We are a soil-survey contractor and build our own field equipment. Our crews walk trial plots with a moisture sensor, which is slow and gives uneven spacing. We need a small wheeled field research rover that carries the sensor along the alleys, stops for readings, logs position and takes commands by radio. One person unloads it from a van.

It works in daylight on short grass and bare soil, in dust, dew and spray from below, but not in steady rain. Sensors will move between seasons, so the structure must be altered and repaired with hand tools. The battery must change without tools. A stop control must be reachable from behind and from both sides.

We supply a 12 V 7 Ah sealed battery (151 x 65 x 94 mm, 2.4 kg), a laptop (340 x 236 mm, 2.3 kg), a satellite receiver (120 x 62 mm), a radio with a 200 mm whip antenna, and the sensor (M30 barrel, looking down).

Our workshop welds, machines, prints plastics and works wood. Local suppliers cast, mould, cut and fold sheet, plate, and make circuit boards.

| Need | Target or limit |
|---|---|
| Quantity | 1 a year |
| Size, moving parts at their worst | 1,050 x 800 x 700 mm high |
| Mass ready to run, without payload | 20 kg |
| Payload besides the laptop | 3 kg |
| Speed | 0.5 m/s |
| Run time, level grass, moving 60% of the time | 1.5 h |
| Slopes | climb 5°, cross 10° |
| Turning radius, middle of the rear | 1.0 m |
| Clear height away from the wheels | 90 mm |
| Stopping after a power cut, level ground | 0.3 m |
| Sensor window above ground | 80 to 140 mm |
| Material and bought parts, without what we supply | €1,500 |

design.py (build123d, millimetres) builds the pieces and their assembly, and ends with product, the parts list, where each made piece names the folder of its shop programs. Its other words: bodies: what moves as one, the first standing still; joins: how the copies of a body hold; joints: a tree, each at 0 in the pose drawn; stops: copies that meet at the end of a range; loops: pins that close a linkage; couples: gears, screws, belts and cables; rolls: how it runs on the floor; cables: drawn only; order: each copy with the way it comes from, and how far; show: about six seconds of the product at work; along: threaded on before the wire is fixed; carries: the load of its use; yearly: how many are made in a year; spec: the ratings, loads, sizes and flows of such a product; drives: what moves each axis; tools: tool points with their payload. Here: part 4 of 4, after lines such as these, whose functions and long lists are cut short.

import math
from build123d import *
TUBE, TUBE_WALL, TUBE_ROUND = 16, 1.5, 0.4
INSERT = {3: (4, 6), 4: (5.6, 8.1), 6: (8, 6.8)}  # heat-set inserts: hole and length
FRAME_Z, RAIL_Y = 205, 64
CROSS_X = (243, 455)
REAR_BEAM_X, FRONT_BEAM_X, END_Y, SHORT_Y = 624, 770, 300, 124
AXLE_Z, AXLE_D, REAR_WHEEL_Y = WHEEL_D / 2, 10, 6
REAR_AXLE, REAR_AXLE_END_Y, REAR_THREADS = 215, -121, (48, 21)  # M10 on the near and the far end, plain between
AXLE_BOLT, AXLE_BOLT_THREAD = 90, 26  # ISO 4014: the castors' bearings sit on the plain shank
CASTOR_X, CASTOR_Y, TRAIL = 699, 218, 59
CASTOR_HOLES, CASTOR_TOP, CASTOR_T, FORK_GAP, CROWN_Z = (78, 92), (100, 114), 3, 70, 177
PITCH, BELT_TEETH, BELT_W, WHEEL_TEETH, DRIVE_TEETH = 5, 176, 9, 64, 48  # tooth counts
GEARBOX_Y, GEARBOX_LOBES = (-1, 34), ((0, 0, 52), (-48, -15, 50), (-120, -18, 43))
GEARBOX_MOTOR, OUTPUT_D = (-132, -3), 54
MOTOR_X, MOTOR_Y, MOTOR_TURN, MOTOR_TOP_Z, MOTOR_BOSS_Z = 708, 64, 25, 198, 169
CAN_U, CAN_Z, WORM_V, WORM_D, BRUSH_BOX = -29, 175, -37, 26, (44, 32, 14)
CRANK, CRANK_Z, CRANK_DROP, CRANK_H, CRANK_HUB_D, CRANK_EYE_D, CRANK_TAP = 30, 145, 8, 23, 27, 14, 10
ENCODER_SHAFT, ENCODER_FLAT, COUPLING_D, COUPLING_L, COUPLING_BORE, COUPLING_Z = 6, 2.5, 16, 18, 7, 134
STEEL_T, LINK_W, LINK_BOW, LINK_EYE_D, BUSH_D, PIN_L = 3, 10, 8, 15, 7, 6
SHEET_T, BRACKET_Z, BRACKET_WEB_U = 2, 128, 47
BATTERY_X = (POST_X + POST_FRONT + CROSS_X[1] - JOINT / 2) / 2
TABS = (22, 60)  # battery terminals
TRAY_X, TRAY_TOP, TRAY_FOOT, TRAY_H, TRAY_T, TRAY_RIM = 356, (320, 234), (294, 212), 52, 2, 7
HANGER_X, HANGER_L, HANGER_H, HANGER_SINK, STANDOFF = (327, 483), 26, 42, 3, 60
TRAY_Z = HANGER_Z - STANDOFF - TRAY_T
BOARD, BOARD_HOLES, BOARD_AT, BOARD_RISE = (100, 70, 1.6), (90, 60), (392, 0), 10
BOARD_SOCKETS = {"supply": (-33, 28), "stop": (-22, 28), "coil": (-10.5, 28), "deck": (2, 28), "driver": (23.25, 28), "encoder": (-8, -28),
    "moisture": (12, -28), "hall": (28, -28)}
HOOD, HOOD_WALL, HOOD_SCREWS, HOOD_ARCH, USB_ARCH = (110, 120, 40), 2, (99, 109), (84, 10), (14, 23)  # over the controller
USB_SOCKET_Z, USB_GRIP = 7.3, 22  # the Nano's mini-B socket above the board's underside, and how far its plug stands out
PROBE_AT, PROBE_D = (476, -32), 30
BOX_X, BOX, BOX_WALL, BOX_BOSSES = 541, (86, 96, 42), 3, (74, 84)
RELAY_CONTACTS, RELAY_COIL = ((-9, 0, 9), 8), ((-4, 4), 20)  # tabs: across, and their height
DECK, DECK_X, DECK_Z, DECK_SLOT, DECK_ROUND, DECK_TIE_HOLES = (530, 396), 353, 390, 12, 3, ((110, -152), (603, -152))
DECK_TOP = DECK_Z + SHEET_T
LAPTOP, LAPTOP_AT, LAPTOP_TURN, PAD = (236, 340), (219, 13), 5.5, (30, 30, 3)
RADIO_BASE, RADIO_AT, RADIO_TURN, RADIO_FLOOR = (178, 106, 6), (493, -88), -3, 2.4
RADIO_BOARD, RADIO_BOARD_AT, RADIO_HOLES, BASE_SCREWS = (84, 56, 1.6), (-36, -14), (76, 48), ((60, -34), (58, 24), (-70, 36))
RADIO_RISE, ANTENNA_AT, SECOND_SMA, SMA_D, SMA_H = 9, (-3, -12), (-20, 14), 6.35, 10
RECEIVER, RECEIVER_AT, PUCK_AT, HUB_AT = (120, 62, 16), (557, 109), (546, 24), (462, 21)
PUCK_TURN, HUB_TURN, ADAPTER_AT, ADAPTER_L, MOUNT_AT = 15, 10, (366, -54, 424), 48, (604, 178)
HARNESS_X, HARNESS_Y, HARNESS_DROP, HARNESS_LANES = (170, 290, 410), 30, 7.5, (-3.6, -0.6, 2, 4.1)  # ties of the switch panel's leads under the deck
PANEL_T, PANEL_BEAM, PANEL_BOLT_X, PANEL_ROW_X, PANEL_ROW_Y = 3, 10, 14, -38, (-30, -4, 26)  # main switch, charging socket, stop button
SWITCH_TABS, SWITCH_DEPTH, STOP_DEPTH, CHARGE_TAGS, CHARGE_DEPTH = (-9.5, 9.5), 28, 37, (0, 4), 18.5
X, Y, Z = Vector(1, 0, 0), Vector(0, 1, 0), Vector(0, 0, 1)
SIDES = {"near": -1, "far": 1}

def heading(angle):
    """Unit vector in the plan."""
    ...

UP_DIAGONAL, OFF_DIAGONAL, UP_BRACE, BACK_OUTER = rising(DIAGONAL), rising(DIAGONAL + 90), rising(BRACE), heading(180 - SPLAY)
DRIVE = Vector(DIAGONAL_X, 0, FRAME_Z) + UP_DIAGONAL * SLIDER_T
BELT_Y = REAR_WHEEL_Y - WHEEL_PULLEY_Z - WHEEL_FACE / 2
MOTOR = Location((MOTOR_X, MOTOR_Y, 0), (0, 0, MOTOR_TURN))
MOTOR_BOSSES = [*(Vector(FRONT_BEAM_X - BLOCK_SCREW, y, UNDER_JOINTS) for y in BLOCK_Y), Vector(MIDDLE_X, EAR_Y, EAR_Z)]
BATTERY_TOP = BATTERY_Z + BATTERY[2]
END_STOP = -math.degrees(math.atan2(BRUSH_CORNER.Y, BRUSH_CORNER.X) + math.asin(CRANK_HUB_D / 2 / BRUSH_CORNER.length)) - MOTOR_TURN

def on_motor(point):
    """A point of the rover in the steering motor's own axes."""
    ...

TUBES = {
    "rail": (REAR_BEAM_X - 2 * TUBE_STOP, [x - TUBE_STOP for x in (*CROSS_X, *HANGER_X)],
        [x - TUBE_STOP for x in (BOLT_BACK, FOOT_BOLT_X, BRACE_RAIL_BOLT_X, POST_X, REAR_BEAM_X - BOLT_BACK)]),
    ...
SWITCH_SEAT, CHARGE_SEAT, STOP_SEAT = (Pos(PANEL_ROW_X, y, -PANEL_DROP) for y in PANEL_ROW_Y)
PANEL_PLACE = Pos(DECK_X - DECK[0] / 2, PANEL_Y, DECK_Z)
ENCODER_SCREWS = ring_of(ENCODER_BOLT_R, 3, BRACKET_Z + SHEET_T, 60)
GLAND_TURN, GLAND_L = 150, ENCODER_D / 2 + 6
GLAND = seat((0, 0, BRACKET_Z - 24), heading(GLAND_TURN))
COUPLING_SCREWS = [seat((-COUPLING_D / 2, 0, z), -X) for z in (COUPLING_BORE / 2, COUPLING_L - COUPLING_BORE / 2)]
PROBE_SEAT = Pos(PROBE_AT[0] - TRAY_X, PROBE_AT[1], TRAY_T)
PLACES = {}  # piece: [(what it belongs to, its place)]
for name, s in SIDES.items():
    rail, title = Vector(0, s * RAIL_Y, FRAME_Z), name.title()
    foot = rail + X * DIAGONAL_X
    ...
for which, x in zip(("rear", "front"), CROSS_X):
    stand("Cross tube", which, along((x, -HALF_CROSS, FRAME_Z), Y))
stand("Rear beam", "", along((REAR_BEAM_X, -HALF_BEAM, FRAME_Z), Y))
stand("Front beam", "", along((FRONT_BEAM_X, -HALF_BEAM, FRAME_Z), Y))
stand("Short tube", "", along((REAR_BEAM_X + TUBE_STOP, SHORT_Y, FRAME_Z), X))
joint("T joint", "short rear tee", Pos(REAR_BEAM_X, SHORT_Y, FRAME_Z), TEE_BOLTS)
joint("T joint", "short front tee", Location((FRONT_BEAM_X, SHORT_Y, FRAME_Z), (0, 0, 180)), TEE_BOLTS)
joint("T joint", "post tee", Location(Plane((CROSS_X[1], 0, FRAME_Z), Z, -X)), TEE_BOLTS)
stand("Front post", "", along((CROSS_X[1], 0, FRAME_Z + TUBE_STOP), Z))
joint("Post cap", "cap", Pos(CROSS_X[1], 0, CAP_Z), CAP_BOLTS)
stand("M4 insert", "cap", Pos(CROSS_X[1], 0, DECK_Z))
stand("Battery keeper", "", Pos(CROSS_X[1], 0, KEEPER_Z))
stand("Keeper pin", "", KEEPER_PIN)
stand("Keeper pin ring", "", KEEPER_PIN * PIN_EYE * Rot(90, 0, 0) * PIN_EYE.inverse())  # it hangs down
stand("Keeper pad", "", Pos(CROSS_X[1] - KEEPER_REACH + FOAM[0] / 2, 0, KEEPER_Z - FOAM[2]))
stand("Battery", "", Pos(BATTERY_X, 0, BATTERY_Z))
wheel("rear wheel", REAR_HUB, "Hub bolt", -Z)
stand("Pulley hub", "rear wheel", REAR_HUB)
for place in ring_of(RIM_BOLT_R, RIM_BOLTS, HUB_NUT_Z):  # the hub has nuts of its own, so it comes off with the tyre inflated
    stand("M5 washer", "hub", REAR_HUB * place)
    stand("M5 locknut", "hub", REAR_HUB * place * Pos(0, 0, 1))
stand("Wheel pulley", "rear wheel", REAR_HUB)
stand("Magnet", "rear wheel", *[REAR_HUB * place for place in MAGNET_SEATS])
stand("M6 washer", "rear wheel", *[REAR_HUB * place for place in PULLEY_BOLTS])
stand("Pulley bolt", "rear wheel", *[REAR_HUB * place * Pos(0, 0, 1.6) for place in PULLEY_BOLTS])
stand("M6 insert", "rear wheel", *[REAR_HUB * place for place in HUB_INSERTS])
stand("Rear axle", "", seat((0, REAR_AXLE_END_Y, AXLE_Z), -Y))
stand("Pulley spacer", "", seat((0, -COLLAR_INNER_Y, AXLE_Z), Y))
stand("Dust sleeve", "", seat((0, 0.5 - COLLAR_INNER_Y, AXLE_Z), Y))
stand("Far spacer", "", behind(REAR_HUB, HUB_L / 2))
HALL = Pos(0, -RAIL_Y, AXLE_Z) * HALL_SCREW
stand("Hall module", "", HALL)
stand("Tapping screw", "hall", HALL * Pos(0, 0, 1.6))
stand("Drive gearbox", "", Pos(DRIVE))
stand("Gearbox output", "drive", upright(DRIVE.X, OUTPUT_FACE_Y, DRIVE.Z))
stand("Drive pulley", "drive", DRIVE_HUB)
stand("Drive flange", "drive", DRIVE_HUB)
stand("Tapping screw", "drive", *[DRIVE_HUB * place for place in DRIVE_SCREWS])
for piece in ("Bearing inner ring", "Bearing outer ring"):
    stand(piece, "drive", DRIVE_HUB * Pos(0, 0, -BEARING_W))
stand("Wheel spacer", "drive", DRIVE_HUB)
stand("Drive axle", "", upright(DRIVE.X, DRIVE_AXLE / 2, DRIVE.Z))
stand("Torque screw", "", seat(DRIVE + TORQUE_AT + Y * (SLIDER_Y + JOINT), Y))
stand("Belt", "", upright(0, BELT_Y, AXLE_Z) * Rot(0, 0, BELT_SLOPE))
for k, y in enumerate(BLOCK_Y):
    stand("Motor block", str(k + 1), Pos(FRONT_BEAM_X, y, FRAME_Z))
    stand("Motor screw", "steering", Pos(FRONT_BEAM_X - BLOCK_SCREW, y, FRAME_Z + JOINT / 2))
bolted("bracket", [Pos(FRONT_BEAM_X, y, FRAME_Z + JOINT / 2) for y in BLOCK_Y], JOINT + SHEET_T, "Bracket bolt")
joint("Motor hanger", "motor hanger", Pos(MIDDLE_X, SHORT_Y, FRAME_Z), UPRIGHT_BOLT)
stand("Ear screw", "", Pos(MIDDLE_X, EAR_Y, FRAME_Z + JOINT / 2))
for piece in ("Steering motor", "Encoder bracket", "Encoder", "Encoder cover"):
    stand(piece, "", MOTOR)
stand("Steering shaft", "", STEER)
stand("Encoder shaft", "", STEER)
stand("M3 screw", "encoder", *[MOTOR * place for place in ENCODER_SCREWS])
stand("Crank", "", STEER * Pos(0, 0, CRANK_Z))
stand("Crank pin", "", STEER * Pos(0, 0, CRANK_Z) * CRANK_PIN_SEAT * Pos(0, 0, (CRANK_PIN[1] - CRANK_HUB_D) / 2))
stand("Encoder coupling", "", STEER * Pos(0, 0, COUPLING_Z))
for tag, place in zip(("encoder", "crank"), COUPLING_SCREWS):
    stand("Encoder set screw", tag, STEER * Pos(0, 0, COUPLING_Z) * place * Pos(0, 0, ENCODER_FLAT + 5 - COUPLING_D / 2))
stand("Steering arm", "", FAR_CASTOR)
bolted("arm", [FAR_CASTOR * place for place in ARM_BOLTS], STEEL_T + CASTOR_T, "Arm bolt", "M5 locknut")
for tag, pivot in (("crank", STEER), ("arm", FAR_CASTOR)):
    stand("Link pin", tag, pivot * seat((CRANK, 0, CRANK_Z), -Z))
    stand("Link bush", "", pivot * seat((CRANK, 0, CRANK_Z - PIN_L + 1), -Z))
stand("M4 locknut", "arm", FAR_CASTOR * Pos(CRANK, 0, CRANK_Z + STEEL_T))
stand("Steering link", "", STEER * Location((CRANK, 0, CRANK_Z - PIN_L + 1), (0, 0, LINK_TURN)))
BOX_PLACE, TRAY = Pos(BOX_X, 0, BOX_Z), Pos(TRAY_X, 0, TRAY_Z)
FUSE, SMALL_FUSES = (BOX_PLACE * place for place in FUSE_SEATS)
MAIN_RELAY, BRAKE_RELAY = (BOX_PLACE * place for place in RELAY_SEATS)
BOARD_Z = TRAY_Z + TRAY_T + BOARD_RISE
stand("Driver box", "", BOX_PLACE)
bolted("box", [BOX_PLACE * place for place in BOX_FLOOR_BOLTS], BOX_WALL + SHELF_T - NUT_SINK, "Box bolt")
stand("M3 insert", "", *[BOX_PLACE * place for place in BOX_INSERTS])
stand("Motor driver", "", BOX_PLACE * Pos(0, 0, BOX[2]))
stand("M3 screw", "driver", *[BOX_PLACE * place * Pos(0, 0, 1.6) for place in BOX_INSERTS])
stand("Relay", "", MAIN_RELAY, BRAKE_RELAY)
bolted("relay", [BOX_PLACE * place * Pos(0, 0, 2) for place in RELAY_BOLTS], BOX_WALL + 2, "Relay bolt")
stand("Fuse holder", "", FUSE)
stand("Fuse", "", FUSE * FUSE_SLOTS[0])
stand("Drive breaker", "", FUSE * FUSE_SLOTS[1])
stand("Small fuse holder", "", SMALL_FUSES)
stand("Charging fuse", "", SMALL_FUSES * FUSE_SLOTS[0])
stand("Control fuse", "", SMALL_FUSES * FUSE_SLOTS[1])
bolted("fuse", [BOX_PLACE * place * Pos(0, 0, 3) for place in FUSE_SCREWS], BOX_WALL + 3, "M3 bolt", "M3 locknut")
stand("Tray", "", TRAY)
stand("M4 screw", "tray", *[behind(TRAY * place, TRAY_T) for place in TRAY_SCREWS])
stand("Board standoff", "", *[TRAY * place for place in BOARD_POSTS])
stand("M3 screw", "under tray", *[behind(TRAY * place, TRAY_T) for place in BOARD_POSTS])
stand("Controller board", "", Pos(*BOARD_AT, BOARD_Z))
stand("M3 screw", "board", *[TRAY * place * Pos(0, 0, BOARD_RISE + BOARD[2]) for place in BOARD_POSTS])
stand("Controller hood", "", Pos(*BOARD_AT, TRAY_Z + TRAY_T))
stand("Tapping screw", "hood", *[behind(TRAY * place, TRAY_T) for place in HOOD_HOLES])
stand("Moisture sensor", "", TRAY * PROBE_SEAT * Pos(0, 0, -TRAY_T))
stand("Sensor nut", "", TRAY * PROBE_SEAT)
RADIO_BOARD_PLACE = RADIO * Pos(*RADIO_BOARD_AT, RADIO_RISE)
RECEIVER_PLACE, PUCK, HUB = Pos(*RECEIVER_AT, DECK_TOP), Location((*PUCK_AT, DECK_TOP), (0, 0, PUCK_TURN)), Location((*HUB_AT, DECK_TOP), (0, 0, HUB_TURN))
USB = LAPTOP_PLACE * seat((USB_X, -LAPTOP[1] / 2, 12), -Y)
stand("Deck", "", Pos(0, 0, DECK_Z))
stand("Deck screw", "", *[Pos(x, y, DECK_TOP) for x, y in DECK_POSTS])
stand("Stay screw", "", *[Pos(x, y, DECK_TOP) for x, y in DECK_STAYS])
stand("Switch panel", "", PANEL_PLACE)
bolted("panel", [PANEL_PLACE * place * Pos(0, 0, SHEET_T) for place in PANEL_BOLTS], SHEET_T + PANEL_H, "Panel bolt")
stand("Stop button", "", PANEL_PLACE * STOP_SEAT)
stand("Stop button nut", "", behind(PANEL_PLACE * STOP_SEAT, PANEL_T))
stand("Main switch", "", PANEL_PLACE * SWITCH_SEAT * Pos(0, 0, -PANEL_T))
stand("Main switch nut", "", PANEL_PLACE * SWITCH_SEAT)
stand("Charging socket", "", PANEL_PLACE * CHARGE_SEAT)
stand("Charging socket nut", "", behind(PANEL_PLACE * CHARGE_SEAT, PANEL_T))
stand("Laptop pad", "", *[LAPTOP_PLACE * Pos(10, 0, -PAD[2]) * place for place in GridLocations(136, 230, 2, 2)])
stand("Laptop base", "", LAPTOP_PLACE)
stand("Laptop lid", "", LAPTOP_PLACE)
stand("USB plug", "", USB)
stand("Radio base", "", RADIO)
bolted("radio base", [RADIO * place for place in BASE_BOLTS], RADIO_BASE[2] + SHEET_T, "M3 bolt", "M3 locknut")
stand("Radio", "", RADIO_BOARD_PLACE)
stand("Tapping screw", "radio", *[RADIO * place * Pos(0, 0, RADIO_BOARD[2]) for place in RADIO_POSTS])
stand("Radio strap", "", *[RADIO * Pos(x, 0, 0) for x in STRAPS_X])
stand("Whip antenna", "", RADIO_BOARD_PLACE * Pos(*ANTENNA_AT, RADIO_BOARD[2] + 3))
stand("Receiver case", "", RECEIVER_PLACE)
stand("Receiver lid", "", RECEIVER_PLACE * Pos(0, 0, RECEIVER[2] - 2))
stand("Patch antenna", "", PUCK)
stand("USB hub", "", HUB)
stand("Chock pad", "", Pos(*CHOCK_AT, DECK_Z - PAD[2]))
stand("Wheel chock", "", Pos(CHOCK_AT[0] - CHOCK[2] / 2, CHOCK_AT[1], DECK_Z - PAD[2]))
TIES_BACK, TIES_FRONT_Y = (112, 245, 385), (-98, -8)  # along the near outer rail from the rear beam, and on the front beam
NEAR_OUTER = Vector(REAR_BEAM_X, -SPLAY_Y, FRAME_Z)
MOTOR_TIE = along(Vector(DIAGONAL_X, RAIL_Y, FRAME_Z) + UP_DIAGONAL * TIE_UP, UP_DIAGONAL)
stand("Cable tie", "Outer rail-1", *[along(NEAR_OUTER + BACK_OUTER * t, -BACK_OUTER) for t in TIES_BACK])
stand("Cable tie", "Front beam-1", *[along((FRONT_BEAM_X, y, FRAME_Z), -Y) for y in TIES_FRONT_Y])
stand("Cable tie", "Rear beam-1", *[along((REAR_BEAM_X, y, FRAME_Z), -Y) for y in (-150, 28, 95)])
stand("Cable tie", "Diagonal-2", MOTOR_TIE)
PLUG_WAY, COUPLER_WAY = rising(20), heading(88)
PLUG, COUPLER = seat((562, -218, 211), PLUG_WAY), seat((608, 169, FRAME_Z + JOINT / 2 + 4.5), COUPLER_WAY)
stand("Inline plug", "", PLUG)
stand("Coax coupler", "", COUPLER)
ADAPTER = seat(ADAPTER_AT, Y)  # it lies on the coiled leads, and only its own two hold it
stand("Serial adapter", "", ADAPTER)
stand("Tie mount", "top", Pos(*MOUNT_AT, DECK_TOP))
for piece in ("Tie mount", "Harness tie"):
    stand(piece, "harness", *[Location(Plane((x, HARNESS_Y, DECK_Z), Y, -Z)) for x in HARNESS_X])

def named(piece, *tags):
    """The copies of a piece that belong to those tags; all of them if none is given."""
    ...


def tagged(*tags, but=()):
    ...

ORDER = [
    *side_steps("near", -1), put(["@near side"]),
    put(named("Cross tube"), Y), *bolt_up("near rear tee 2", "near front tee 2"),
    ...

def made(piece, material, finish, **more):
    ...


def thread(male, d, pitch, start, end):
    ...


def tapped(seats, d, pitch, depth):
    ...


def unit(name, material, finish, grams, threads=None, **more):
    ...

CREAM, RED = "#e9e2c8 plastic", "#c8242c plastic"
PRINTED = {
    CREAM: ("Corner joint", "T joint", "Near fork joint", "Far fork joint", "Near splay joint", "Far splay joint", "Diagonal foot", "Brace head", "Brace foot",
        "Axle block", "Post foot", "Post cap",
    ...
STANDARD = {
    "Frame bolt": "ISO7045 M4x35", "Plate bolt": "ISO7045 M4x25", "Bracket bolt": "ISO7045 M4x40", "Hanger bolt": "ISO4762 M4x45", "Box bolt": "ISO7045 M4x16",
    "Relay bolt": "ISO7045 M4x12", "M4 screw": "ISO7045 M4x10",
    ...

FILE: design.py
WHEEL = "pneumatic wheel 6.5 x 2 in, 165 x 50, split steel rim with inner tube, 60 kg"
BEARING = "deep groove ball bearing 6000-2RS sealed, 10 x 26 x 8, 4.6 kN"
CASTOR = "swivel castor frame for a 6.5 x 2 in wheel, double ball race, top plate 100 x 114, 100 kg"
GEARMOTOR = "ride-on gearbox 110:1 with 550 motor and six-lobed drive dog, 12 V, 4.6 N m at 80 rpm, 8 A"
WINDOW_MOTOR = "window lift worm gear motor 62:1, self-locking, with thermal cut-out, 12 V, 3 N m at 60 rpm, 5 A, shaft 10 with cross hole 4"
ENCODER = "absolute rotary encoder 38 mm, 35 long, 12 bit, SSI (RS-422), 5 V 30 mA, shaft 6"
COMPUTER = "laptop 14 in, with its own battery"
GNSS = "satellite receiver in aluminium case, serial port, 5 V 1 W"
FUSED = "two-way mini blade fuse holder, separate circuits, with a 30 A fuse and a 10 A self-resetting breaker, 32 V"
SMALL_FUSED = "two-way mini blade fuse holder, separate circuits, with a 2 A and a 3 A fuse, 32 V"
DETENT_PIN = "detent pin 5 x 30 with ring, stainless, 12 kN double shear"
BOUGHT = {
    "Tyre": unit(WHEEL, "rubber", "black rubber", 270), "Inner tube": unit(WHEEL, "butyl rubber", "black rubber", 60, flexible=True),
    "Rim": unit(WHEEL, "zinc steel", "zinc steel", 270),
    "Bearing inner ring": unit(BEARING, "bearing steel 100Cr6", "ground steel", 6), "Bearing outer ring": unit(BEARING, "bearing steel 100Cr6", "ground steel", 13),
    "Castor top": unit(CASTOR, "zinc steel", "zinc steel", 380), "Free fork": unit(CASTOR, "zinc steel", "zinc steel", 470),
    "Steered fork": unit(CASTOR, "zinc steel", "zinc steel", 470),
    "Belt": unit(f"timing belt round-tooth 5 mm, 9 wide, endless, {BELT_TEETH * PITCH} long, {BELT_TEETH} teeth", "rubber", "black rubber", 27, flexible=True),
    "Drive gearbox": unit(GEARMOTOR, "pa6", "black plastic", 640),
    "Gearbox output": unit(GEARMOTOR, "pa6", "black plastic", 70),
    "Steering motor": unit(WINDOW_MOTOR, "zinc steel", "zinc steel", 530, tapped([Pos(on_motor(boss)) for boss in MOTOR_BOSSES], 5, 0.8, 14)),
    "Steering shaft": unit(WINDOW_MOTOR, "steel", "steel", 16),
    "Encoder": unit(ENCODER, "aluminium", "aluminium", 50, tapped([place * Pos(0, 0, -SHEET_T) for place in ENCODER_SCREWS], 3, 0.5, 7)),
    "Encoder cover": unit(ENCODER, "ABS", "black plastic", 40), "Encoder shaft": unit(ENCODER, "stainless steel", "steel", 4),

    "Encoder coupling": unit("Oldham coupling 16 x 18, bores 6 and 6, 0.7 N m, takes up 1 mm and 3 degrees", "aluminium", "aluminium", 7,
        tapped(COUPLING_SCREWS, 3, 0.5, (COUPLING_D - ENCODER_SHAFT) / 2)),
    "Crank pin": unit("slotted spring pin ISO 8752 4 x 24, heavy duty, 11.24 kN", "spring steel", "oiled spring steel", 1.4),
    "Stay pin": unit("slotted spring pin ISO 8752 3 x 16, heavy duty, 6.32 kN", "spring steel", "oiled spring steel", 0.5, flexible=True),
    "Keeper pin": unit(DETENT_PIN, "stainless steel 304", "stainless steel", 7), "Keeper pin ring": unit(DETENT_PIN, "stainless steel 304", "stainless steel", 0.89),
    "Axle bolt": unit("hexagon bolt ISO 4014 M10 x 90, 8.8, with plain shank", "steel 8.8", "zinc steel", 66,
        [thread(True, AXLE_D, 1.5, (0, 0, AXLE_BOLT_THREAD - AXLE_BOLT), (0, 0, -AXLE_BOLT))]),
    "M4 insert": unit("knurled heat-set insert M4 x 8.1, 6.3 over the knurl, for a 5.6 hole", "brass", "brass", 1, tapped([Pos()], 4, 0.7, INSERT[4][1])),
    "M6 insert": unit("knurled heat-set insert M6 x 6.8, 8.7 over the knurl, for an 8 hole", "brass", "brass", 1.6, tapped([Pos()], 6, 1, INSERT[6][1])),
    "Link pin": unit("shoulder screw 5 x 6, M4, 12.9", "alloy steel 12.9", "blackened steel", 3.4, [thread(True, 4, 0.7, (0, 0, -2), (0, 0, -8))]),
    "Link bush": unit("flanged plain bush 5 x 7 x 5, flange 11, plastic", "filled pa6 with solid lubricant", "dark grey plastic", 0.22),
    "Battery": unit("sealed lead-acid battery 12 V 7 Ah, 151 x 65 x 94", "ABS", "black plastic", 2400),
    "Tray": unit("moulded household tray 320 x 234 x 52", "PP", "#dcdcc8 plastic", 240),
    "Moisture sensor": unit("contactless near-infrared moisture sensor, M30 barrel, 5 V 0.5 W", "PBT", "black plastic", 60,
        [thread(True, PROBE_D, 1.5, (0, 0, 0), (0, 0, 32))]),
    "Sensor nut": unit("sensor nut M30 x 1.5", "PA6", "black plastic", 4, [thread(False, PROBE_D, 1.5, (0, 0, 0), (0, 0, 5))]),
    "Hall module": unit("Hall switch module, 5 V 10 mA", "FR4", "#1f3f8f plastic", 4),
    "Motor driver": unit("two-channel H-bridge motor driver, 12 V, 2 x 15 A, 30 A peak, current limit, with heat sink", "FR4", "#1c2536 plastic", 130),
    "Relay": unit("automotive changeover relay 12 V, 40 A make and 30 A rest contact, coil 80 ohm", "PA6", "black plastic", 35),
    "Fuse holder": unit(FUSED, "PA6", "black plastic", 14), "Fuse": unit(FUSED, "PA6", "green plastic", 0.6), "Drive breaker": unit(FUSED, "PA6", "yellow plastic", 2),
    "Small fuse holder": unit(SMALL_FUSED, "PA6", "black plastic", 14), "Control fuse": unit(SMALL_FUSED, "PA6", "grey plastic", 0.6),
    "Charging fuse": unit(SMALL_FUSED, "PA6", "#7a4fa0 plastic", 0.6),
    "Stop button": unit("emergency stop button 16 mm, 30 mm head, twist release, 1 NC, 5 A", "pa6", "red plastic", 16,
        [thread(True, 16, 1, (0, 0, -0.5), (0, 0, -10))]),
    "Stop button nut": unit("panel nut M16 x 1", "pa6", "grey plastic", 1.5, [thread(False, 16, 1, (0, 0, 0), (0, 0, 4))]),
    "Main switch": unit("vehicle toggle switch, 12 mm bush, 1 pole, 50 A 12 V", "steel", "chrome", 24, [thread(True, 12, 1, (0, 0, 0), (0, 0, 12))]),
    "Main switch nut": unit("panel nut M12 x 1", "brass", "chrome", 1.5, [thread(False, 12, 1, (0, 0, 0), (0, 0, 2.5))]),
    "Charging socket": unit("DC barrel socket with dust cap, panel 5.5 x 2.5, M12, 24 V 5 A", "pa6", "black plastic", 3, [thread(True, 12, 1, (0, 0, 0), (0, 0, -14))]),
    "Charging socket nut": unit("panel nut M12 x 1, 4.3 high", "brass", "nickel", 2, [thread(False, 12, 1, (0, 0, 0), (0, 0, 4.3))]),
    "Laptop base": unit(COMPUTER, "ABS", "black plastic", 1750), "Laptop lid": unit(COMPUTER, "ABS", "#4a5a70 plastic", 550),
    "Laptop pad": unit("self-adhesive hook-and-loop pad 30 x 30", "PA6", "black plastic", 1),
    "Chock pad": unit("self-adhesive hook-and-loop pad 30 x 30", "PA6", "black plastic", 1),
    "Keeper pad": unit("self-adhesive EPDM foam strip 12 x 6, 24 long", "foam", "black rubber", 0.3),
    "USB plug": unit("USB A plug, moulded on its lead", "PVC", "black plastic", 8),
    "Radio": unit("telemetry radio module 915 MHz, USB, 5 V 1 W", "FR4", "#26302a plastic", 35,
                  [thread(True, SMA_D, 0.706, (*ANTENNA_AT, RADIO_BOARD[2] + 3), (*ANTENNA_AT, RADIO_BOARD[2] + SMA_H))]),
    "Whip antenna": unit("whip antenna 915 MHz, SMA", "TPE", "black plastic", 22, [thread(False, SMA_D, 0.706, (0, 0, 0), (0, 0, SMA_H - 3))]),
    "Receiver case": unit(GNSS, "aluminium", "aluminium", 110), "Receiver lid": unit(GNSS, "ABS", "#3a465a plastic", 20),
    "Patch antenna": unit("active satellite patch antenna, 3.3 V", "ABS", "black plastic", 70),
    "USB hub": unit("USB hub, 4 ports, with its own supply input, 5 V", "ABS", "white plastic", 15),
    "Serial adapter": unit("USB to serial adapter, 9 pins, 5 V", "PVC", "black plastic", 22),
    "Tie mount": unit("self-adhesive cable tie mount 19 x 19", "PA6", "white plastic", 1),
    "Inline plug": unit("inline plug and socket, keyed, 3 poles, 3 A", "PA6", "black plastic", 4),
    "Coax coupler": unit("SMA coupler with two plugs", "brass", "brass", 16),
    "Cable tie": unit("cable tie 3.6 x 140, nylon, 180 N", "pa66", "natural white nylon", 0.71, flexible=True),
    "Harness tie": unit("nylon cable tie 3.6 x 140, cut short", "pa66", "natural white nylon", 0.35, flexible=True),
    "Radio strap": unit("nylon cable tie 3.6 x 250, cut short", "pa66", "natural white nylon", 1.2, flexible=True),
    "Tray standoff": unit("hexagon standoff M4 x 60, female-female, 7 across flats, brass", "brass", "brass", 20,
        [thread(False, 4, 0.7, (0, 0, 0), (0, 0, 10)), thread(False, 4, 0.7, (0, 0, STANDOFF), (0, 0, STANDOFF - 10))]),
    "Board standoff": unit("hexagon standoff M3 x 10, female-female, 5.5 across flats, brass", "brass", "brass", 1.8,
        [thread(False, 3, 0.5, (0, 0, 0), (0, 0, BOARD_RISE))]),
}
MADE = {
    **{k: v for name in TUBES for k, v in made(name.capitalize(), "aluminium 6063-T6", "aluminium").items()},
    **{k: v for colour, names in PRINTED.items() for name in names for k, v in made(name, "ASA", colour).items()},
    **{k: v for name in ("Castor plate", "Encoder bracket") for k, v in made(name, "aluminium 5052-H32", "aluminium").items()},
    **{k: v for name in ("Steering arm", "Steering link") for k, v in made(name, "mild steel S235", "zinc steel").items()},
    **{k: v for name in ("Deck", "Deck stay", "Crank", "Wheel spacer", "Bearing spacer", "Far spacer", "Pulley spacer", "Axle collar")
        for k, v in made(name, "aluminium 6061-T6", "aluminium").items()},
    **made("Dust sleeve", "acetal (POM)", CREAM), **made("Drive axle", "stainless steel 303", "steel"), **made("Controller board", "FR4", "blue"),
    # Its nuts are tightened to 15 N m.
    **made("Rear axle", "stainless steel 303", "steel", threads=[thread(True, AXLE_D, 1.5, (0, 0, 0), (0, 0, -REAR_THREADS[0])),
        thread(True, AXLE_D, 1.5, (0, 0, -REAR_AXLE), (0, 0, REAR_THREADS[1] - REAR_AXLE))]),
}


def lead(d, colour, leaves, arrives, *stations):
    """A cable on the frame: it leaves its first terminal one way, passes smoothly through the points, along any that is an axis, and arrives at the last."""
    points = [p.position if isinstance(p, Axis) else Vector(p) for p in stations]
    ways = [(b - a) * (c - b).length ** 2 + (c - b) * (b - a).length ** 2 for a, b, c in zip(points, points[1:], points[2:])]
    ways = [p.direction if isinstance(p, Axis) else way for p, way in zip(stations, [leaves, *ways, arrives])]
    return {"d": d, "finish": f"{colour} plastic", "through": [["frame", list(p), list(way.normalized())] for p, way in zip(points, ways)]}


def at(place, x=0, y=0, z=0):
    return (place * Pos(x, y, z)).position


def bow(centre, start, toward, angle, tighter=0):
    """A lead's bend round a centre: it begins on the side start, running toward."""
    turns = [heading(turn) for turn in range(0, angle + 1, 30)]
    return [Axis(centre + (start * t.X + toward * t.Y) * (LEAD_BEND - tighter), toward * t.X - start * t.Y) for t in turns]


def plugged(name, pin=0):
    """The last stretch of a lead: down beside the hood, in a drip loop under its rim, and over into its keyed socket on the controller."""
    x, y = BOARD_SOCKETS[name]
    end, out = Vector(BOARD_AT[0] + x + pin, BOARD_AT[1] + y, BOARD_Z + BOARD[2]), Y * math.copysign(1, y)
    over, taller = end + out * LEAD_BEND + Z * XH_HEIGHT, VH_HEIGHT - XH_HEIGHT if name == "supply" else 0
    return *bow(end + out * 3 * LEAD_BEND + Z * 4, out, -Z, 180), *bow(over, out, Z, 60), *bow(over + (Z - out) * taller, Z, -out, 90, taller), end


def over_hood(name, lane, pin=0):
    """The same for a lead that comes from the front, along the hood's top."""
    stretch = plugged(name, pin)
    x, edge, top = stretch[0].position.X, stretch[0].position.Y, TRAY_Z + TRAY_T + HOOD[2] + 2.5
    out = Y * math.copysign(1, edge)
    corner, brow = Vector(x + LEAD_BEND, lane, top) + out * LEAD_BEND, Vector(x, edge, top - LEAD_BEND) - out * LEAD_BEND
    return Axis((BOARD_AT[0] + HOOD[0] / 2, lane, top), -X), *bow(corner, -out, -X, 90), *bow(brow, Z, out, 90), *stretch


def tied(back):
    """Under the near outer rail, inside a tie."""
    return NEAR_OUTER + BACK_OUTER * back - Z * (TUBE / 2 + 2.2)


def under_deck(lane, way=-1):
    """Through the ties under the deck, rearward or forward."""
    return [Axis((x, HARNESS_Y + HARNESS_LANES[lane], DECK_Z - HARNESS_DROP), X * way) for x in HARNESS_X[::way]]


def under_diagonal(side):
    """One of the drive motor's two leads, inside their tie."""
    return Axis(at(MOTOR_TIE, 0, side * POWER / 2, -(TUBE + POWER) / 2), UP_DIAGONAL)


def coil(*heights):
    """Spare cable wound round the near castor's studs, a point to each eighth of a turn."""
    round_studs = ((56, 0), (46, -55), (0, -67), (-45, -55), (-55, 0), (-46, 55), (0, 71), (46, 55))
    return [(CASTOR_X + round_studs[k % 8][0], round_studs[k % 8][1] - CASTOR_Y, z) for k, z in enumerate(heights)]


def hank(x, y, across, along, start, low, high, sixths):
    """Spare cable in loose, rising turns on the deck."""
    turns = [heading(start + 60 * k) for k in range(sixths)]
    return [(x + across * t.X, y + along * t.Y, low + (high - low) * k / sixths + 4 * t.Y * t.X) for k, t in enumerate(turns)]


POWER, THIN, SIGNAL, USB_LEAD, COAX = 2.9, 2, 3, 3.8, 2.8  # 2.5 and 0.5 mm2 wire; leads of two to five cores
FINE = 1.6  # 0.25 mm2 wire
LEAD_BEND = 13
XH_PITCH, XH_HEIGHT, VH_PITCH, VH_HEIGHT = 2.5, 10, 3.96, 16.5  # JST plugs in their sockets: VH for the supply, XH for the rest
# The leads' JST plugs, insulated push-on receptacles and sleeved resistor are not drawn
MINUS_TAB, PLUS_TAB = (Vector(BATTERY_X + s * TABS[0], TABS[1] + 7.5, BATTERY_TOP + 4.6) for s in (-1, 1))
DRIVER = BOX_PLACE * Pos(0, 0, BOX[2] + 1.6)
MOTOR_A, MOTOR_B, DRIVER_PLUS, DRIVER_MINUS = (at(DRIVER, -35, y, 14) for y in (-11, -1, 9, 19))
MAIN_87, _, MAIN_30, BRAKE_87, BRAKE_87A, BRAKE_30 = (at(relay, -20, y, RELAY_CONTACTS[1]) for relay in (MAIN_RELAY, BRAKE_RELAY) for y in RELAY_CONTACTS[0])
COIL_IN, COIL_OUT, BRAKE_COIL_OUT, BRAKE_COIL_IN = (at(relay, -20, y, RELAY_COIL[1]) for relay in (MAIN_RELAY, BRAKE_RELAY) for y in RELAY_COIL[0])
FUSE_IN, FUSE_OUT, BREAKER_IN, BREAKER_OUT, CHARGE_IN, CHARGE_OUT, CONTROL_IN, CONTROL_OUT = (at(holder, x, y, 9) for holder in (FUSE, SMALL_FUSES)
    for x in (-13, 13) for y in (4, -4))
MOTOR_TABS = [DRIVE + Vector(GEARBOX_MOTOR[0], GEARBOX_Y[1] + 57, GEARBOX_MOTOR[1] + z) for z in (-12, 12)]
SWITCH_OUT, SWITCH_IN = (at(PANEL_PLACE * SWITCH_SEAT, x, 0, -PANEL_T - SWITCH_DEPTH) for x in SWITCH_TABS)
SOCKET_PLUS, SOCKET_MINUS = (at(PANEL_PLACE * CHARGE_SEAT, 0, y, -CHARGE_DEPTH) for y in CHARGE_TAGS)
USB_SOCKET = at(Pos(*BOARD_AT, BOARD_Z), BOARD[0] / 2, 0, USB_SOCKET_Z)

# Rails
#   12 V battery, 7 Ah: 30 A fuse - main switch (50 A), which parts drives and controller from the battery, in 2.5 mm2 wire.
#     Both motors take 13 A at their rating. The driver limits them to 19 A and 15 A; together that is 113% of the fuse, which it bears.
#     On level grass they take 3.4 A. Driving for 60% of the time and standing for readings, the mean is 2.7 A with the controller:
#     4.1 Ah in 1.5 h, of the 4.8 Ah that the battery gives at that rate. Climbing at the drive's full rating, it lasts 25 minutes.
#   12 V drives: main switch - main relay (40 A) - driver. Both relays hold only while the stop button is out and the controller allows it.
#   12 V control, 0.65 A: main switch - 2 A fuse - controller, in 0.5 mm2 wire; the controller also has a 1 A resettable fuse.
#   12 V charging, 2 A at most: socket - 3 A fuse - the battery's side of the main switch.
#   5 V, 0.65 A of 1: the controller's step-down converter. Sensors take 0.15 A; socket "deck" feeds the hub with 0.5 A, for radio, adapter and receiver.
#   The laptop runs on its own battery, and its USB port carries data only.
# Loads and inputs
#   Drive motor, 8 A: driver channel 1 - 10 A breaker, which a stall opens in seconds - brake relay 87 to 30 - motor.
#     When the coil drops (stop button, main switch, blown fuse, flat battery), the brake relay parts the motor from the driver and shorts it, 30 to 87a.
#     Shorted, it brakes with about 1000 N for each m/s: the rover stops in 0.1 m, and on a hard slope of 10 degrees creeps at 0.03 m/s or less.
#   Steering motor, 5 A: driver channel 2, the thick sleeve. Its own thermal cut-out ends a stall, and its worm holds without current.
#   Driver: controller socket "driver", six thin wires. One reports the driver's supply, so that a welded main relay is noticed.
#     Only the 30 A fuse lies before that wire, so a 1 k resistor is sleeved into it at the driver's plug.
#   Relay coils, in parallel, 0.3 A together: socket "coil". Stop button, in series with both: socket "stop".
#   Steering encoder: socket "encoder", supply and two twisted pairs, its spare length wound on the near plate.
#   Wheel's Hall switch: socket "hall", by the inline plug. Moisture sensor: socket "moisture".
#   Receiver: its supply lead from the hub's fourth port, its data through the serial adapter.
CABLES = [
    # Battery, fuse, main switch, main relay and driver
    lead(POWER, "red", Y, -Y, PLUS_TAB, (436, 84, 312), (460, 86, 296), (474, 58, 258), (487, 29, 237), FUSE_IN),
    lead(POWER, "black", Y, -Z, MINUS_TAB, (394, 88, 316), (430, 100, 318), (472, 84, 308), (499, 38, 296), DRIVER_MINUS + Z * 14, DRIVER_MINUS),
    lead(POWER, "red", Y, Z, FUSE_OUT, (488, 28, 228), (485, 42, 238), (486, 42, 275), (486, 36, 335), (462, 30, 374), *under_deck(0), (118, 8, 344),
        (80, 5, 324), (64, 4, 328), SWITCH_IN),
    lead(POWER, "red", -Z, X, SWITCH_OUT, (46, 5, 326), (78, 9, 320), (120, 16, 338), *under_deck(1, 1), (458, 24, 367), (478, 26, 335), (477, 24, 270),
        (476, 23, 232), (484, 23, 216), (500, 23, 213), MAIN_30),
    lead(POWER, "red", -X, -Z, MAIN_87, (500, 6, 212), (484, 6, 216), (479, 6, 236), (477, 6, 258), (487, 8, 277), (501, 9, 275), DRIVER_PLUS),
    # Driver, breaker and brake relay
    lead(POWER, "red", Z, Y, MOTOR_A, (504, -15, 272), (496, -27, 274), (490, -36, 260), (489, -35, 244), (489, -25, 236), BREAKER_IN),
    lead(POWER, "red", -Y, X, BREAKER_OUT, (489, -32, 226), (480, -44, 227), (468, -44, 226), (462, -33, 222), (468, -23, 220), (483, -21, 217), (500, -24, 213), BRAKE_87),
    lead(POWER, "black", -X, -Z, BRAKE_87A, (500, -14, 212), (484, -14, 216), (479, -12, 238), (478, -13, 259), (486, -9, 277), (499, -3, 276), MOTOR_B - X * 1.5),
    # Motors
    lead(POWER, "red", Y, X, MOTOR_TABS[0], (98, 108, 268), (150, 106, 262), (220, 92, 260), (268, 68, 288), under_diagonal(-1), (335, 44, 326), (328, -4, 312),
        (324, -58, 302), (345, -82, 303), (385, -86, 306), (430, -84, 306), (460, -56, 294), (470, -14, 270), (474, -5, 234), (483, -5, 216), (500, -5, 213), BRAKE_30),
    lead(POWER, "black", Y, -Z, MOTOR_TABS[1], (99, 110, 290), (150, 110, 270), (221, 95, 263), (269, 71, 289), under_diagonal(1), (338, 45, 328), (331, -4, 314),
        (326, -57, 305), (345, -82, 306), (385, -86, 310), (431, -84, 316), (468, -54, 316), (499, -12, 300), MOTOR_B + Vector(1.5, 0, 16), MOTOR_B + X * 1.5),
    lead(8, "black", X, heading(MOTOR_TURN), at(DRIVER, -12.5, -36, 10), (556, -45, 254), (584, -67, 247), (614, -81, 239), (640, -72, 219), (648, -50, 194),
        (657, -24, 177), at(MOTOR, CAN_U - 30, -52, CAN_Z - 3)),
    # Control supply, stop button and relay coils
    lead(THIN, "red", -X, X, MAIN_30 + Z * 2.5, (504, 25, 217), (494, 30, 217), (490, 42, 220), (496, 53, 230), (514, 57, 236), CONTROL_IN),
    lead(THIN, "red", -X, -Z, CONTROL_OUT, (516, 55, 228), (500, 53, 224), (484, 46, 214), (478, 36, 198), (474, 22, 180), (464, 10, 166),
        *over_hood("supply", 8, -VH_PITCH / 2)),
    lead(THIN, "black", Z, -Z, DRIVER_MINUS + Y * 3, (503, 26, 270), (494, 32, 270), (481, 33, 250), (479, 33, 222), (486, 30, 198), (477, 22, 179), (466, 14, 166),
        *over_hood("supply", 12, VH_PITCH / 2)),
    lead(SIGNAL, "black", -Z, -Z, at(PANEL_PLACE * STOP_SEAT, 3, 0, -STOP_DEPTH), (58, 62, 322), (84, 72, 320), (150, 84, 346), (260, 90, 350), (336, 92, 318),
        (364, 90, 240), (370, 80, 170), *plugged("stop")),
    *[lead(FINE, "black", -X, -Z, tab, (512, 15 + 3 * s, 222), (498, 16 + s, 216), (487, 15 + s, 207), (482, 15 + s, 192), (478, 16 + s, 174), (465, 18 + s, 164),
        *over_hood("coil", 18 + s, s * XH_PITCH / 2)) for tab, s in ((COIL_IN, -1), (COIL_OUT, 1))],
    lead(FINE, "black", -X, X, COIL_IN, (516, 6, 225), (514, 0, 225), (516, -6, 225), BRAKE_COIL_IN),
    lead(FINE, "black", -X, X, COIL_OUT, (513, 12, 227), (509, 0, 228), (513, -12, 227), BRAKE_COIL_OUT),
    # Charging
    lead(THIN, "red", Y, -X, FUSE_OUT - X * 2.5, (484, 30, 226), (482, 48, 228), (492, 64, 238), (538, 64, 242), (564, 70, 251), (573, 62, 244), (568, 57, 237), CHARGE_IN),
    lead(THIN, "red", X, Z, CHARGE_OUT, (570, 57, 229), (579, 60, 238), (572, 64, 252), (530, 56, 282), (496, 44, 330), (464, 35, 368), *under_deck(2),
        (120, 30, 346), (72, 30, 336), (55, 30, 340), SOCKET_PLUS),
    lead(THIN, "black", Z, Z, DRIVER_MINUS + X * 3, (508, 21, 280), (500, 38, 328), (466, 39, 369), *under_deck(3), (120, 34, 346), (72, 34, 336),
        (55, 34, 340), SOCKET_MINUS),
    # Driver's signals and sensors
    *[lead(FINE, colour, Z, -Z, at(DRIVER, 35, y, 10), (579, y, 268 + 3 * k), (590 + k, y - 2, 270 + 3 * k), (596 + 2 * k, y - 6 + 2 * k, 240), (593, y - 2, 202),
        (578, y + 2, 184), (510, y + 14, 174), *over_hood("driver", y + 15, (k - 3) * XH_PITCH))
           for k, (colour, y) in enumerate((("grey", 9), ("red", 12), ("white", 15), ("black", 18), ("green", 21)))],
    lead(2.4, "blue", Z, -Z, at(DRIVER, 35, 5, 10), (579, 2, 266), (594, -8, 266), (612, -26, 242), (630, -38, 221), (637, -22, 208), (637, 28, 204), (641, 64, 203),
        (638, 88, 198), (626, 101, 190), (606, 96, 186), (570, 76, 181), (520, 48, 176), *over_hood("driver", 40, 3 * XH_PITCH)),
    lead(4, "black", heading(MOTOR_TURN + GLAND_TURN), -Z, at(MOTOR * GLAND, z=GLAND_L), (662, 54, 106), (668, 24, 114), (704, -10, 136), (748, -42, 150),
        (768, -70, 182), (FRONT_BEAM_X, TIES_FRONT_Y[0], FRAME_Z - TUBE / 2 - 2.2),
         (765, -120, 191), (753, -144, 198), (753, -176, 202),
         *coil(201, 201, 201, 202, 202, 202, 202, 205, 207, 207, 207, 208, 209, 210, 211, 212, 213, 214, 216, 222), (632, -235, 230), (625, -185, 232),
         (628, -135, 230),
         (626, -92, 226), (606, -42, 224), (598, -26, 196), (578, -22, 178), (500, -20, 173), *over_hood("encoder", -20)),
    lead(2.4, "red", -Y, PLUG_WAY, at(HALL, -29, 0, 2.8), (26, -105, 95), (48, -100, 122), (90, -88, 160), (160, -88, 176), (212, -92, 180), (236, -96, 191),
        tied(TIES_BACK[2]), (280, -108, 192), (324, -120, 184), (360, -129, 192), tied(TIES_BACK[1]),
         (450, -153, 193), tied(TIES_BACK[0]), (530, -178, 193), (536, -194, 194), (540, -210, 200), at(PLUG, z=-4)),
    lead(2.4, "grey", PLUG_WAY, -Z, at(PLUG, z=34), (606, -210, 235), (590, -166, 248), (560, -106, 265), (545, -62, 278), (522, -46, 283), (494, -46, 262),
        (486, -45, 210), (476, -42, 176), *over_hood("hall", -40)),
    lead(SIGNAL, "black", Z, -Z, at(TRAY * PROBE_SEAT, z=32 - TRAY_T), (473, -32, 156), (464, -32, 161), *over_hood("moisture", -32)),
    # 5 V up to the hub, and on to the receiver
    lead(2.4, "black", heading(HUB_TURN + 90), -Z, at(HUB, 0, 12, 6.5), (458, 56, 398), (466, 110, 396), (468, 170, 395), (468, 203, 393), (468, 208, 368), (462, 152, 296),
        (452, 104, 226), (412, 88, 184), (396, 78, 156), *plugged("deck")),
    lead(2.4, "black", heading(HUB_TURN), X, at(HUB, 17, 7, 6.5), (490, 36, 397), (492, 52, 395), (478, 72, 395), (478, 88, 396), at(RECEIVER_PLACE, -RECEIVER[0] / 2, -15, 7)),
    # USB from the laptop to the hub, and on to controller, radio and receiver
    lead(USB_LEAD, "black", heading(LAPTOP_TURN - 90), heading(HUB_TURN), at(USB, z=32), (220, -212, 405), (196, -236, 402), (170, -234, 399), (170, -208, 397),
        (205, -188, 395), (260, -176, 395), (334, -169, 395), (380, -164, 397),
         (388, -138, 408), (372, -108, 426), (356, -84, 424), (352, -56, 404), (362, -16, 397), (388, 6, 397), (418, 13, 398), at(HUB, -17, 0, 6.5)),
    lead(USB_LEAD, "black", heading(HUB_TURN + 90), -X, at(HUB, -9, 12, 6.5), (448, 82, 423), *hank(412, 84, 46, 62, 30, 398, 420, 12), (461, 85, 407),
        (425, 96, 432), (398, 70, 434), (393, 45, 452), (406, 54, 482), (420, 82, 466), (436, 116, 428), (452, 170, 402), (460, 206, 395), (462, 210, 368),
        (457, 150, 296),
         (458, 100, 226), (460, 84, 172), (466, 56, 136), (481, 30, 122), (481, 9, 128), Axis(USB_SOCKET + X * USB_GRIP, -X), USB_SOCKET),
    lead(USB_LEAD, "black", heading(HUB_TURN + 90), heading(RADIO_TURN + 180), at(HUB, 9, 12, 6.5), (470, 64, 394), *hank(428, 50, 44, 74, 60, 406, 430, 11),
        (466, 84, 436), (440, 102, 440), (420, 76, 450), (446, 10, 458), (472, -75, 462), (476, -140, 462), (488, -184, 444), (506, -216, 412), (522, -227, 378),
         (545, -221, 361), (580, -204, 361), (618, -172, 375), (632, -137, 391), (620, -104, 402), (585, -92, 406), (540, -106, 405),
         at(RADIO_BOARD_PLACE, 41, -6, 4.6)),
    lead(USB_LEAD, "black", heading(HUB_TURN), -Y, at(HUB, 17, 0, 6.5), (500, 18, 402), (506, -12, 410), (470, -30, 412), (420, -38, 404), (386, -80, 397),
        (388, -151, 395), (419, -194, 395), (464, -203, 395), (503, -182, 397),
         (517, -140, 406), (524, -102, 412), (550, -60, 413), (578, -18, 415), (614, -4, 412), (620, 32, 417), (591, 77, 432), (546, 100, 436), (480, 104, 434),
         (420, 80, 432), (376, 36, 426), at(ADAPTER, z=ADAPTER_L)),
    lead(USB_LEAD, "black", -Y, X, at(ADAPTER), (375, -77, 422), (398, -74, 420), (420, -30, 421), *hank(404, 70, 40, 86, -30, 416, 398, 9), (380, 97, 394),
        (397, 54, 397), (431, 83, 395), (460, 106, 399),
         at(RECEIVER_PLACE, -RECEIVER[0] / 2, 0, 7)),
    # Aerial leads
    lead(COAX, "black", heading(PUCK_TURN + 180), -Y, at(PUCK, -27, 0, 4), (506, 6, 396), (512, -12, 395), (545, -14, 395), (592, -8, 396), (620, -4, 395),
        (634, 4, 374), (642, 31, 324), (655, 78, 266), (666, 126, 230), (676, 160, 210), (686, 205, 203),
         (678, 232, 208), (664, 230, 242), (650, 212, 280), (616, 206, 318), (576, 204, 356), (556, 212, 384), (554, 198, 401), (556, 165, 400),
         at(RECEIVER_PLACE, 0, RECEIVER[1] / 2, 7)),
    lead(COAX, "white", Z, -COUPLER_WAY, at(RADIO_BOARD_PLACE, *SECOND_SMA, RADIO_BOARD[2] + SMA_H), (442, -83, 426), (462, -66, 426), (499, -28, 416),
        (529, 26, 416), (560, 74, 420), (586, 130, 416), (603, 205, 400), (614, 278, 362),
         (624, 314, 318), (624, 312, 264), (614, 270, 230), at(COUPLER, z=60)),
]

ON_AXLE = ("Bearing inner ring", "Bearing spacer")
product = {
    "name": "Field research rover",
    "yearly": 1,
    "pieces": {**MADE, **BOUGHT, **{name: {"bought": size} for name, size in STANDARD.items()}},
    "bodies": {
        "frame": [],
        "rear wheel": tagged("rear wheel", "hub", "rear wheel bearing 1", "rear wheel bearing 2", but=ON_AXLE),
        "drive pulley": tagged("drive", but=(*ON_AXLE, "Wheel spacer")),
        **{f"{name} wheel": tagged(f"{name} wheel", f"{name} wheel bearing 1", f"{name} wheel bearing 2", but=ON_AXLE) for name in SIDES},
        **{f"{name} fork": [*named("Steered fork" if s > 0 else "Free fork"), *tagged(f"{name} axle", f"{name} 1", f"{name} 2"),
            *named("Bearing spacer", f"{name} wheel"),
                            *named("Bearing inner ring", f"{name} wheel bearing 1", f"{name} wheel bearing 2"),
                            *([*named("Steering arm"), *tagged("arm")] if s > 0 else [])] for name, s in SIDES.items()},
        "crank": ["Crank-1", "Steering shaft-1", "Encoder shaft-1", "Crank pin-1", "Encoder coupling-1", *named("Encoder set screw"), *named("Link pin", "crank")],
        "link": ["Steering link-1", *named("Link bush")],
    },
    "joins": [
        *[[ring_, rim, "press"] for tag in ("near wheel", "far wheel", "rear wheel") for rim in named("Rim", tag)
            for ring_ in named("Bearing outer ring", f"{tag} bearing 1", f"{tag} bearing 2")],
        *[[bush, "Steering link-1", "press"] for bush in named("Link bush")],
        ["Crank pin-1", "Crank-1", "press"], ["Crank pin-1", "Steering shaft-1", "press"],
        *[[pin, stay, "press"] for pin, stay in zip(named("Stay pin"), named("Deck stay"))],
        ["Dust sleeve-1", "Pulley spacer-1", "press"],
        ["Keeper pin-1", "Battery keeper-1", "snap"],
        # The knurled inserts are melted in
        *[[*named("M4 insert", f"{name} post head"), *named("Post head", f"{name} post head"), "press"] for name in SIDES],
        *[[*named("M4 insert", f"{name} {which} saddle"), *named("Box saddle", f"{name} {which}"), "press"] for name in SIDES for which in ("rear", "front")],
        [*named("M4 insert", "cap"), "Post cap-1", "press"],
        *[[insert, "Driver box-1", "press"] for insert in named("M3 insert")],
        *[[insert, "Pulley hub-1", "press"] for insert in named("M6 insert")],
        *[[magnet, "Wheel pulley-1", "glue"] for magnet in named("Magnet")],
        ["Keeper pad-1", "Battery keeper-1", "glue"],
        # Each pad is a pair of hook and loop, so the laptop lifts off
        *[[pad, other, "glue"] for pad in named("Laptop pad") for other in ("Deck-1", "Laptop base-1")],
        *[["Chock pad-1", other, "glue"] for other in ("Deck-1", "Wheel chock-1")],  # the chock pulls off in the same way
        *[[module, "Deck-1", "glue"] for module in ("Receiver case-1", "Patch antenna-1", "USB hub-1", *named("Tie mount"))],  # adhesive tape
        ["USB plug-1", "Laptop base-1", "press"],  # only the socket's springs grip it
        *[[strap, "Radio base-1", "tie"] for strap in named("Radio strap")],
        *[[tie, mount, "tie"] for tie, mount in zip(named("Harness tie"), named("Tie mount", "harness"))],
        ["Coax coupler-1", "Far splay joint-1", "rests"],
        *[[tie, tube, "tie"] for tie, (tube, _) in zip(named("Cable tie"), PLACES["Cable tie"])],
    ],

    "joints": [
        {"name": "rear wheel", "type": "hinge", "on": "frame", "moves": "rear wheel", "at": [0, REAR_WHEEL_Y, AXLE_Z], "axis": [0, 1, 0]},
        {"name": "drive pulley", "type": "hinge", "on": "frame", "moves": "drive pulley", "at": [DRIVE.X, BELT_Y, DRIVE.Z], "axis": [0, 1, 0]},
        {"name": "steering", "type": "hinge", "on": "frame", "moves": "crank", "at": [MOTOR_X, MOTOR_Y, CRANK_Z + CRANK_H], "axis": [0, 0, 1],
            "range": [-END_STOP, END_STOP]},
        {"name": "link", "type": "hinge", "on": "crank", "moves": "link", "at": [MOTOR_X + CRANK, MOTOR_Y, CRANK_Z - PIN_L / 2], "axis": [0, 0, 1]},
        *[{"name": f"{name} swivel", "type": "hinge", "on": "frame", "moves": f"{name} fork", "at": [CASTOR_X, s * CASTOR_Y, CROWN_Z], "axis": [0, 0, 1]}
            for name, s in SIDES.items()],
        *[{"name": f"{name} wheel", "type": "hinge", "on": f"{name} fork", "moves": f"{name} wheel", "at": [CASTOR_X - TRAIL, s * CASTOR_Y, AXLE_Z],
            "axis": [0, 1, 0]} for name, s in SIDES.items()],
    ],
    # The controller keeps the steering within 45 degrees; the stops are for a fault.
    "stops": [{"joint": "steering", "at": s * END_STOP, "between": ["Crank-1", "Steering motor-1"]} for s in (-1, 1)],
    "loops": [{"between": ["link", "far fork"], "at": [CASTOR_X + CRANK, CASTOR_Y, CRANK_Z - PIN_L / 2], "axis": [0, 0, 1]}],
    # It is the drive pulley that turns the wheel, 48 teeth to 64
    "couples": [{"follows": "drive pulley", "drive": "rear wheel", "between": ["Drive pulley-1", "Wheel pulley-1"], "belt": "Belt-1"}],
    # The belt passes on 95% of the gearmotor's torque. The controller keeps the rover to 0.5 m/s, and the steering to a sixth of its motor's speed.
    "drives": [
        {"joint": "rear wheel", "by": ["Drive gearbox-1", "Gearbox output-1"], "rated": 5.8, "peak": 14, "speed": 360},
        {"joint": "steering", "by": ["Steering motor-1", "Steering shaft-1"], "rated": 3, "peak": 9, "speed": 60},
    ],
    "rolls": {"along": [1, 0, 0], "wheels": [[tag, *named("Tyre", tag)] for tag in ("rear wheel", "near wheel", "far wheel")], "driven_by": "rear wheel"},
    "tools": [{"on": "Deck-1", "at": [CROSS_X[1], 60, DECK_TOP], "payload_kg": 3}],
    "carries": [{"on": ["Deck-1"], "newtons": 30}],
    "cables": CABLES,
    "order": ORDER,
    "show": [
        {"move": {"rear wheel": 400}, "seconds": 1.8},
        {"move": {"steering": 40, "near swivel": 30}, "seconds": 0.8},
        {"move": {"steering": -40, "near swivel": -50}, "seconds": 1.4},
        {"move": {"steering": 0, "near swivel": 0}, "seconds": 0.8},
        {"move": {"rear wheel": 760}, "seconds": 1.6},
    ],
    "spec": {
        "grams": 16500, "volts": 12, "run_hours": 1.5,
        "loads": [{"joint": "rear wheel", "newton_metres": 14}, {"joint": "steering", "newton_metres": 9}],
        "work": [{"drive": "steering", "by": "motor", "out": "far swivel", "travel": 2 * END_STOP, "newtons": 2000, "rated": 3000}],
    },
}
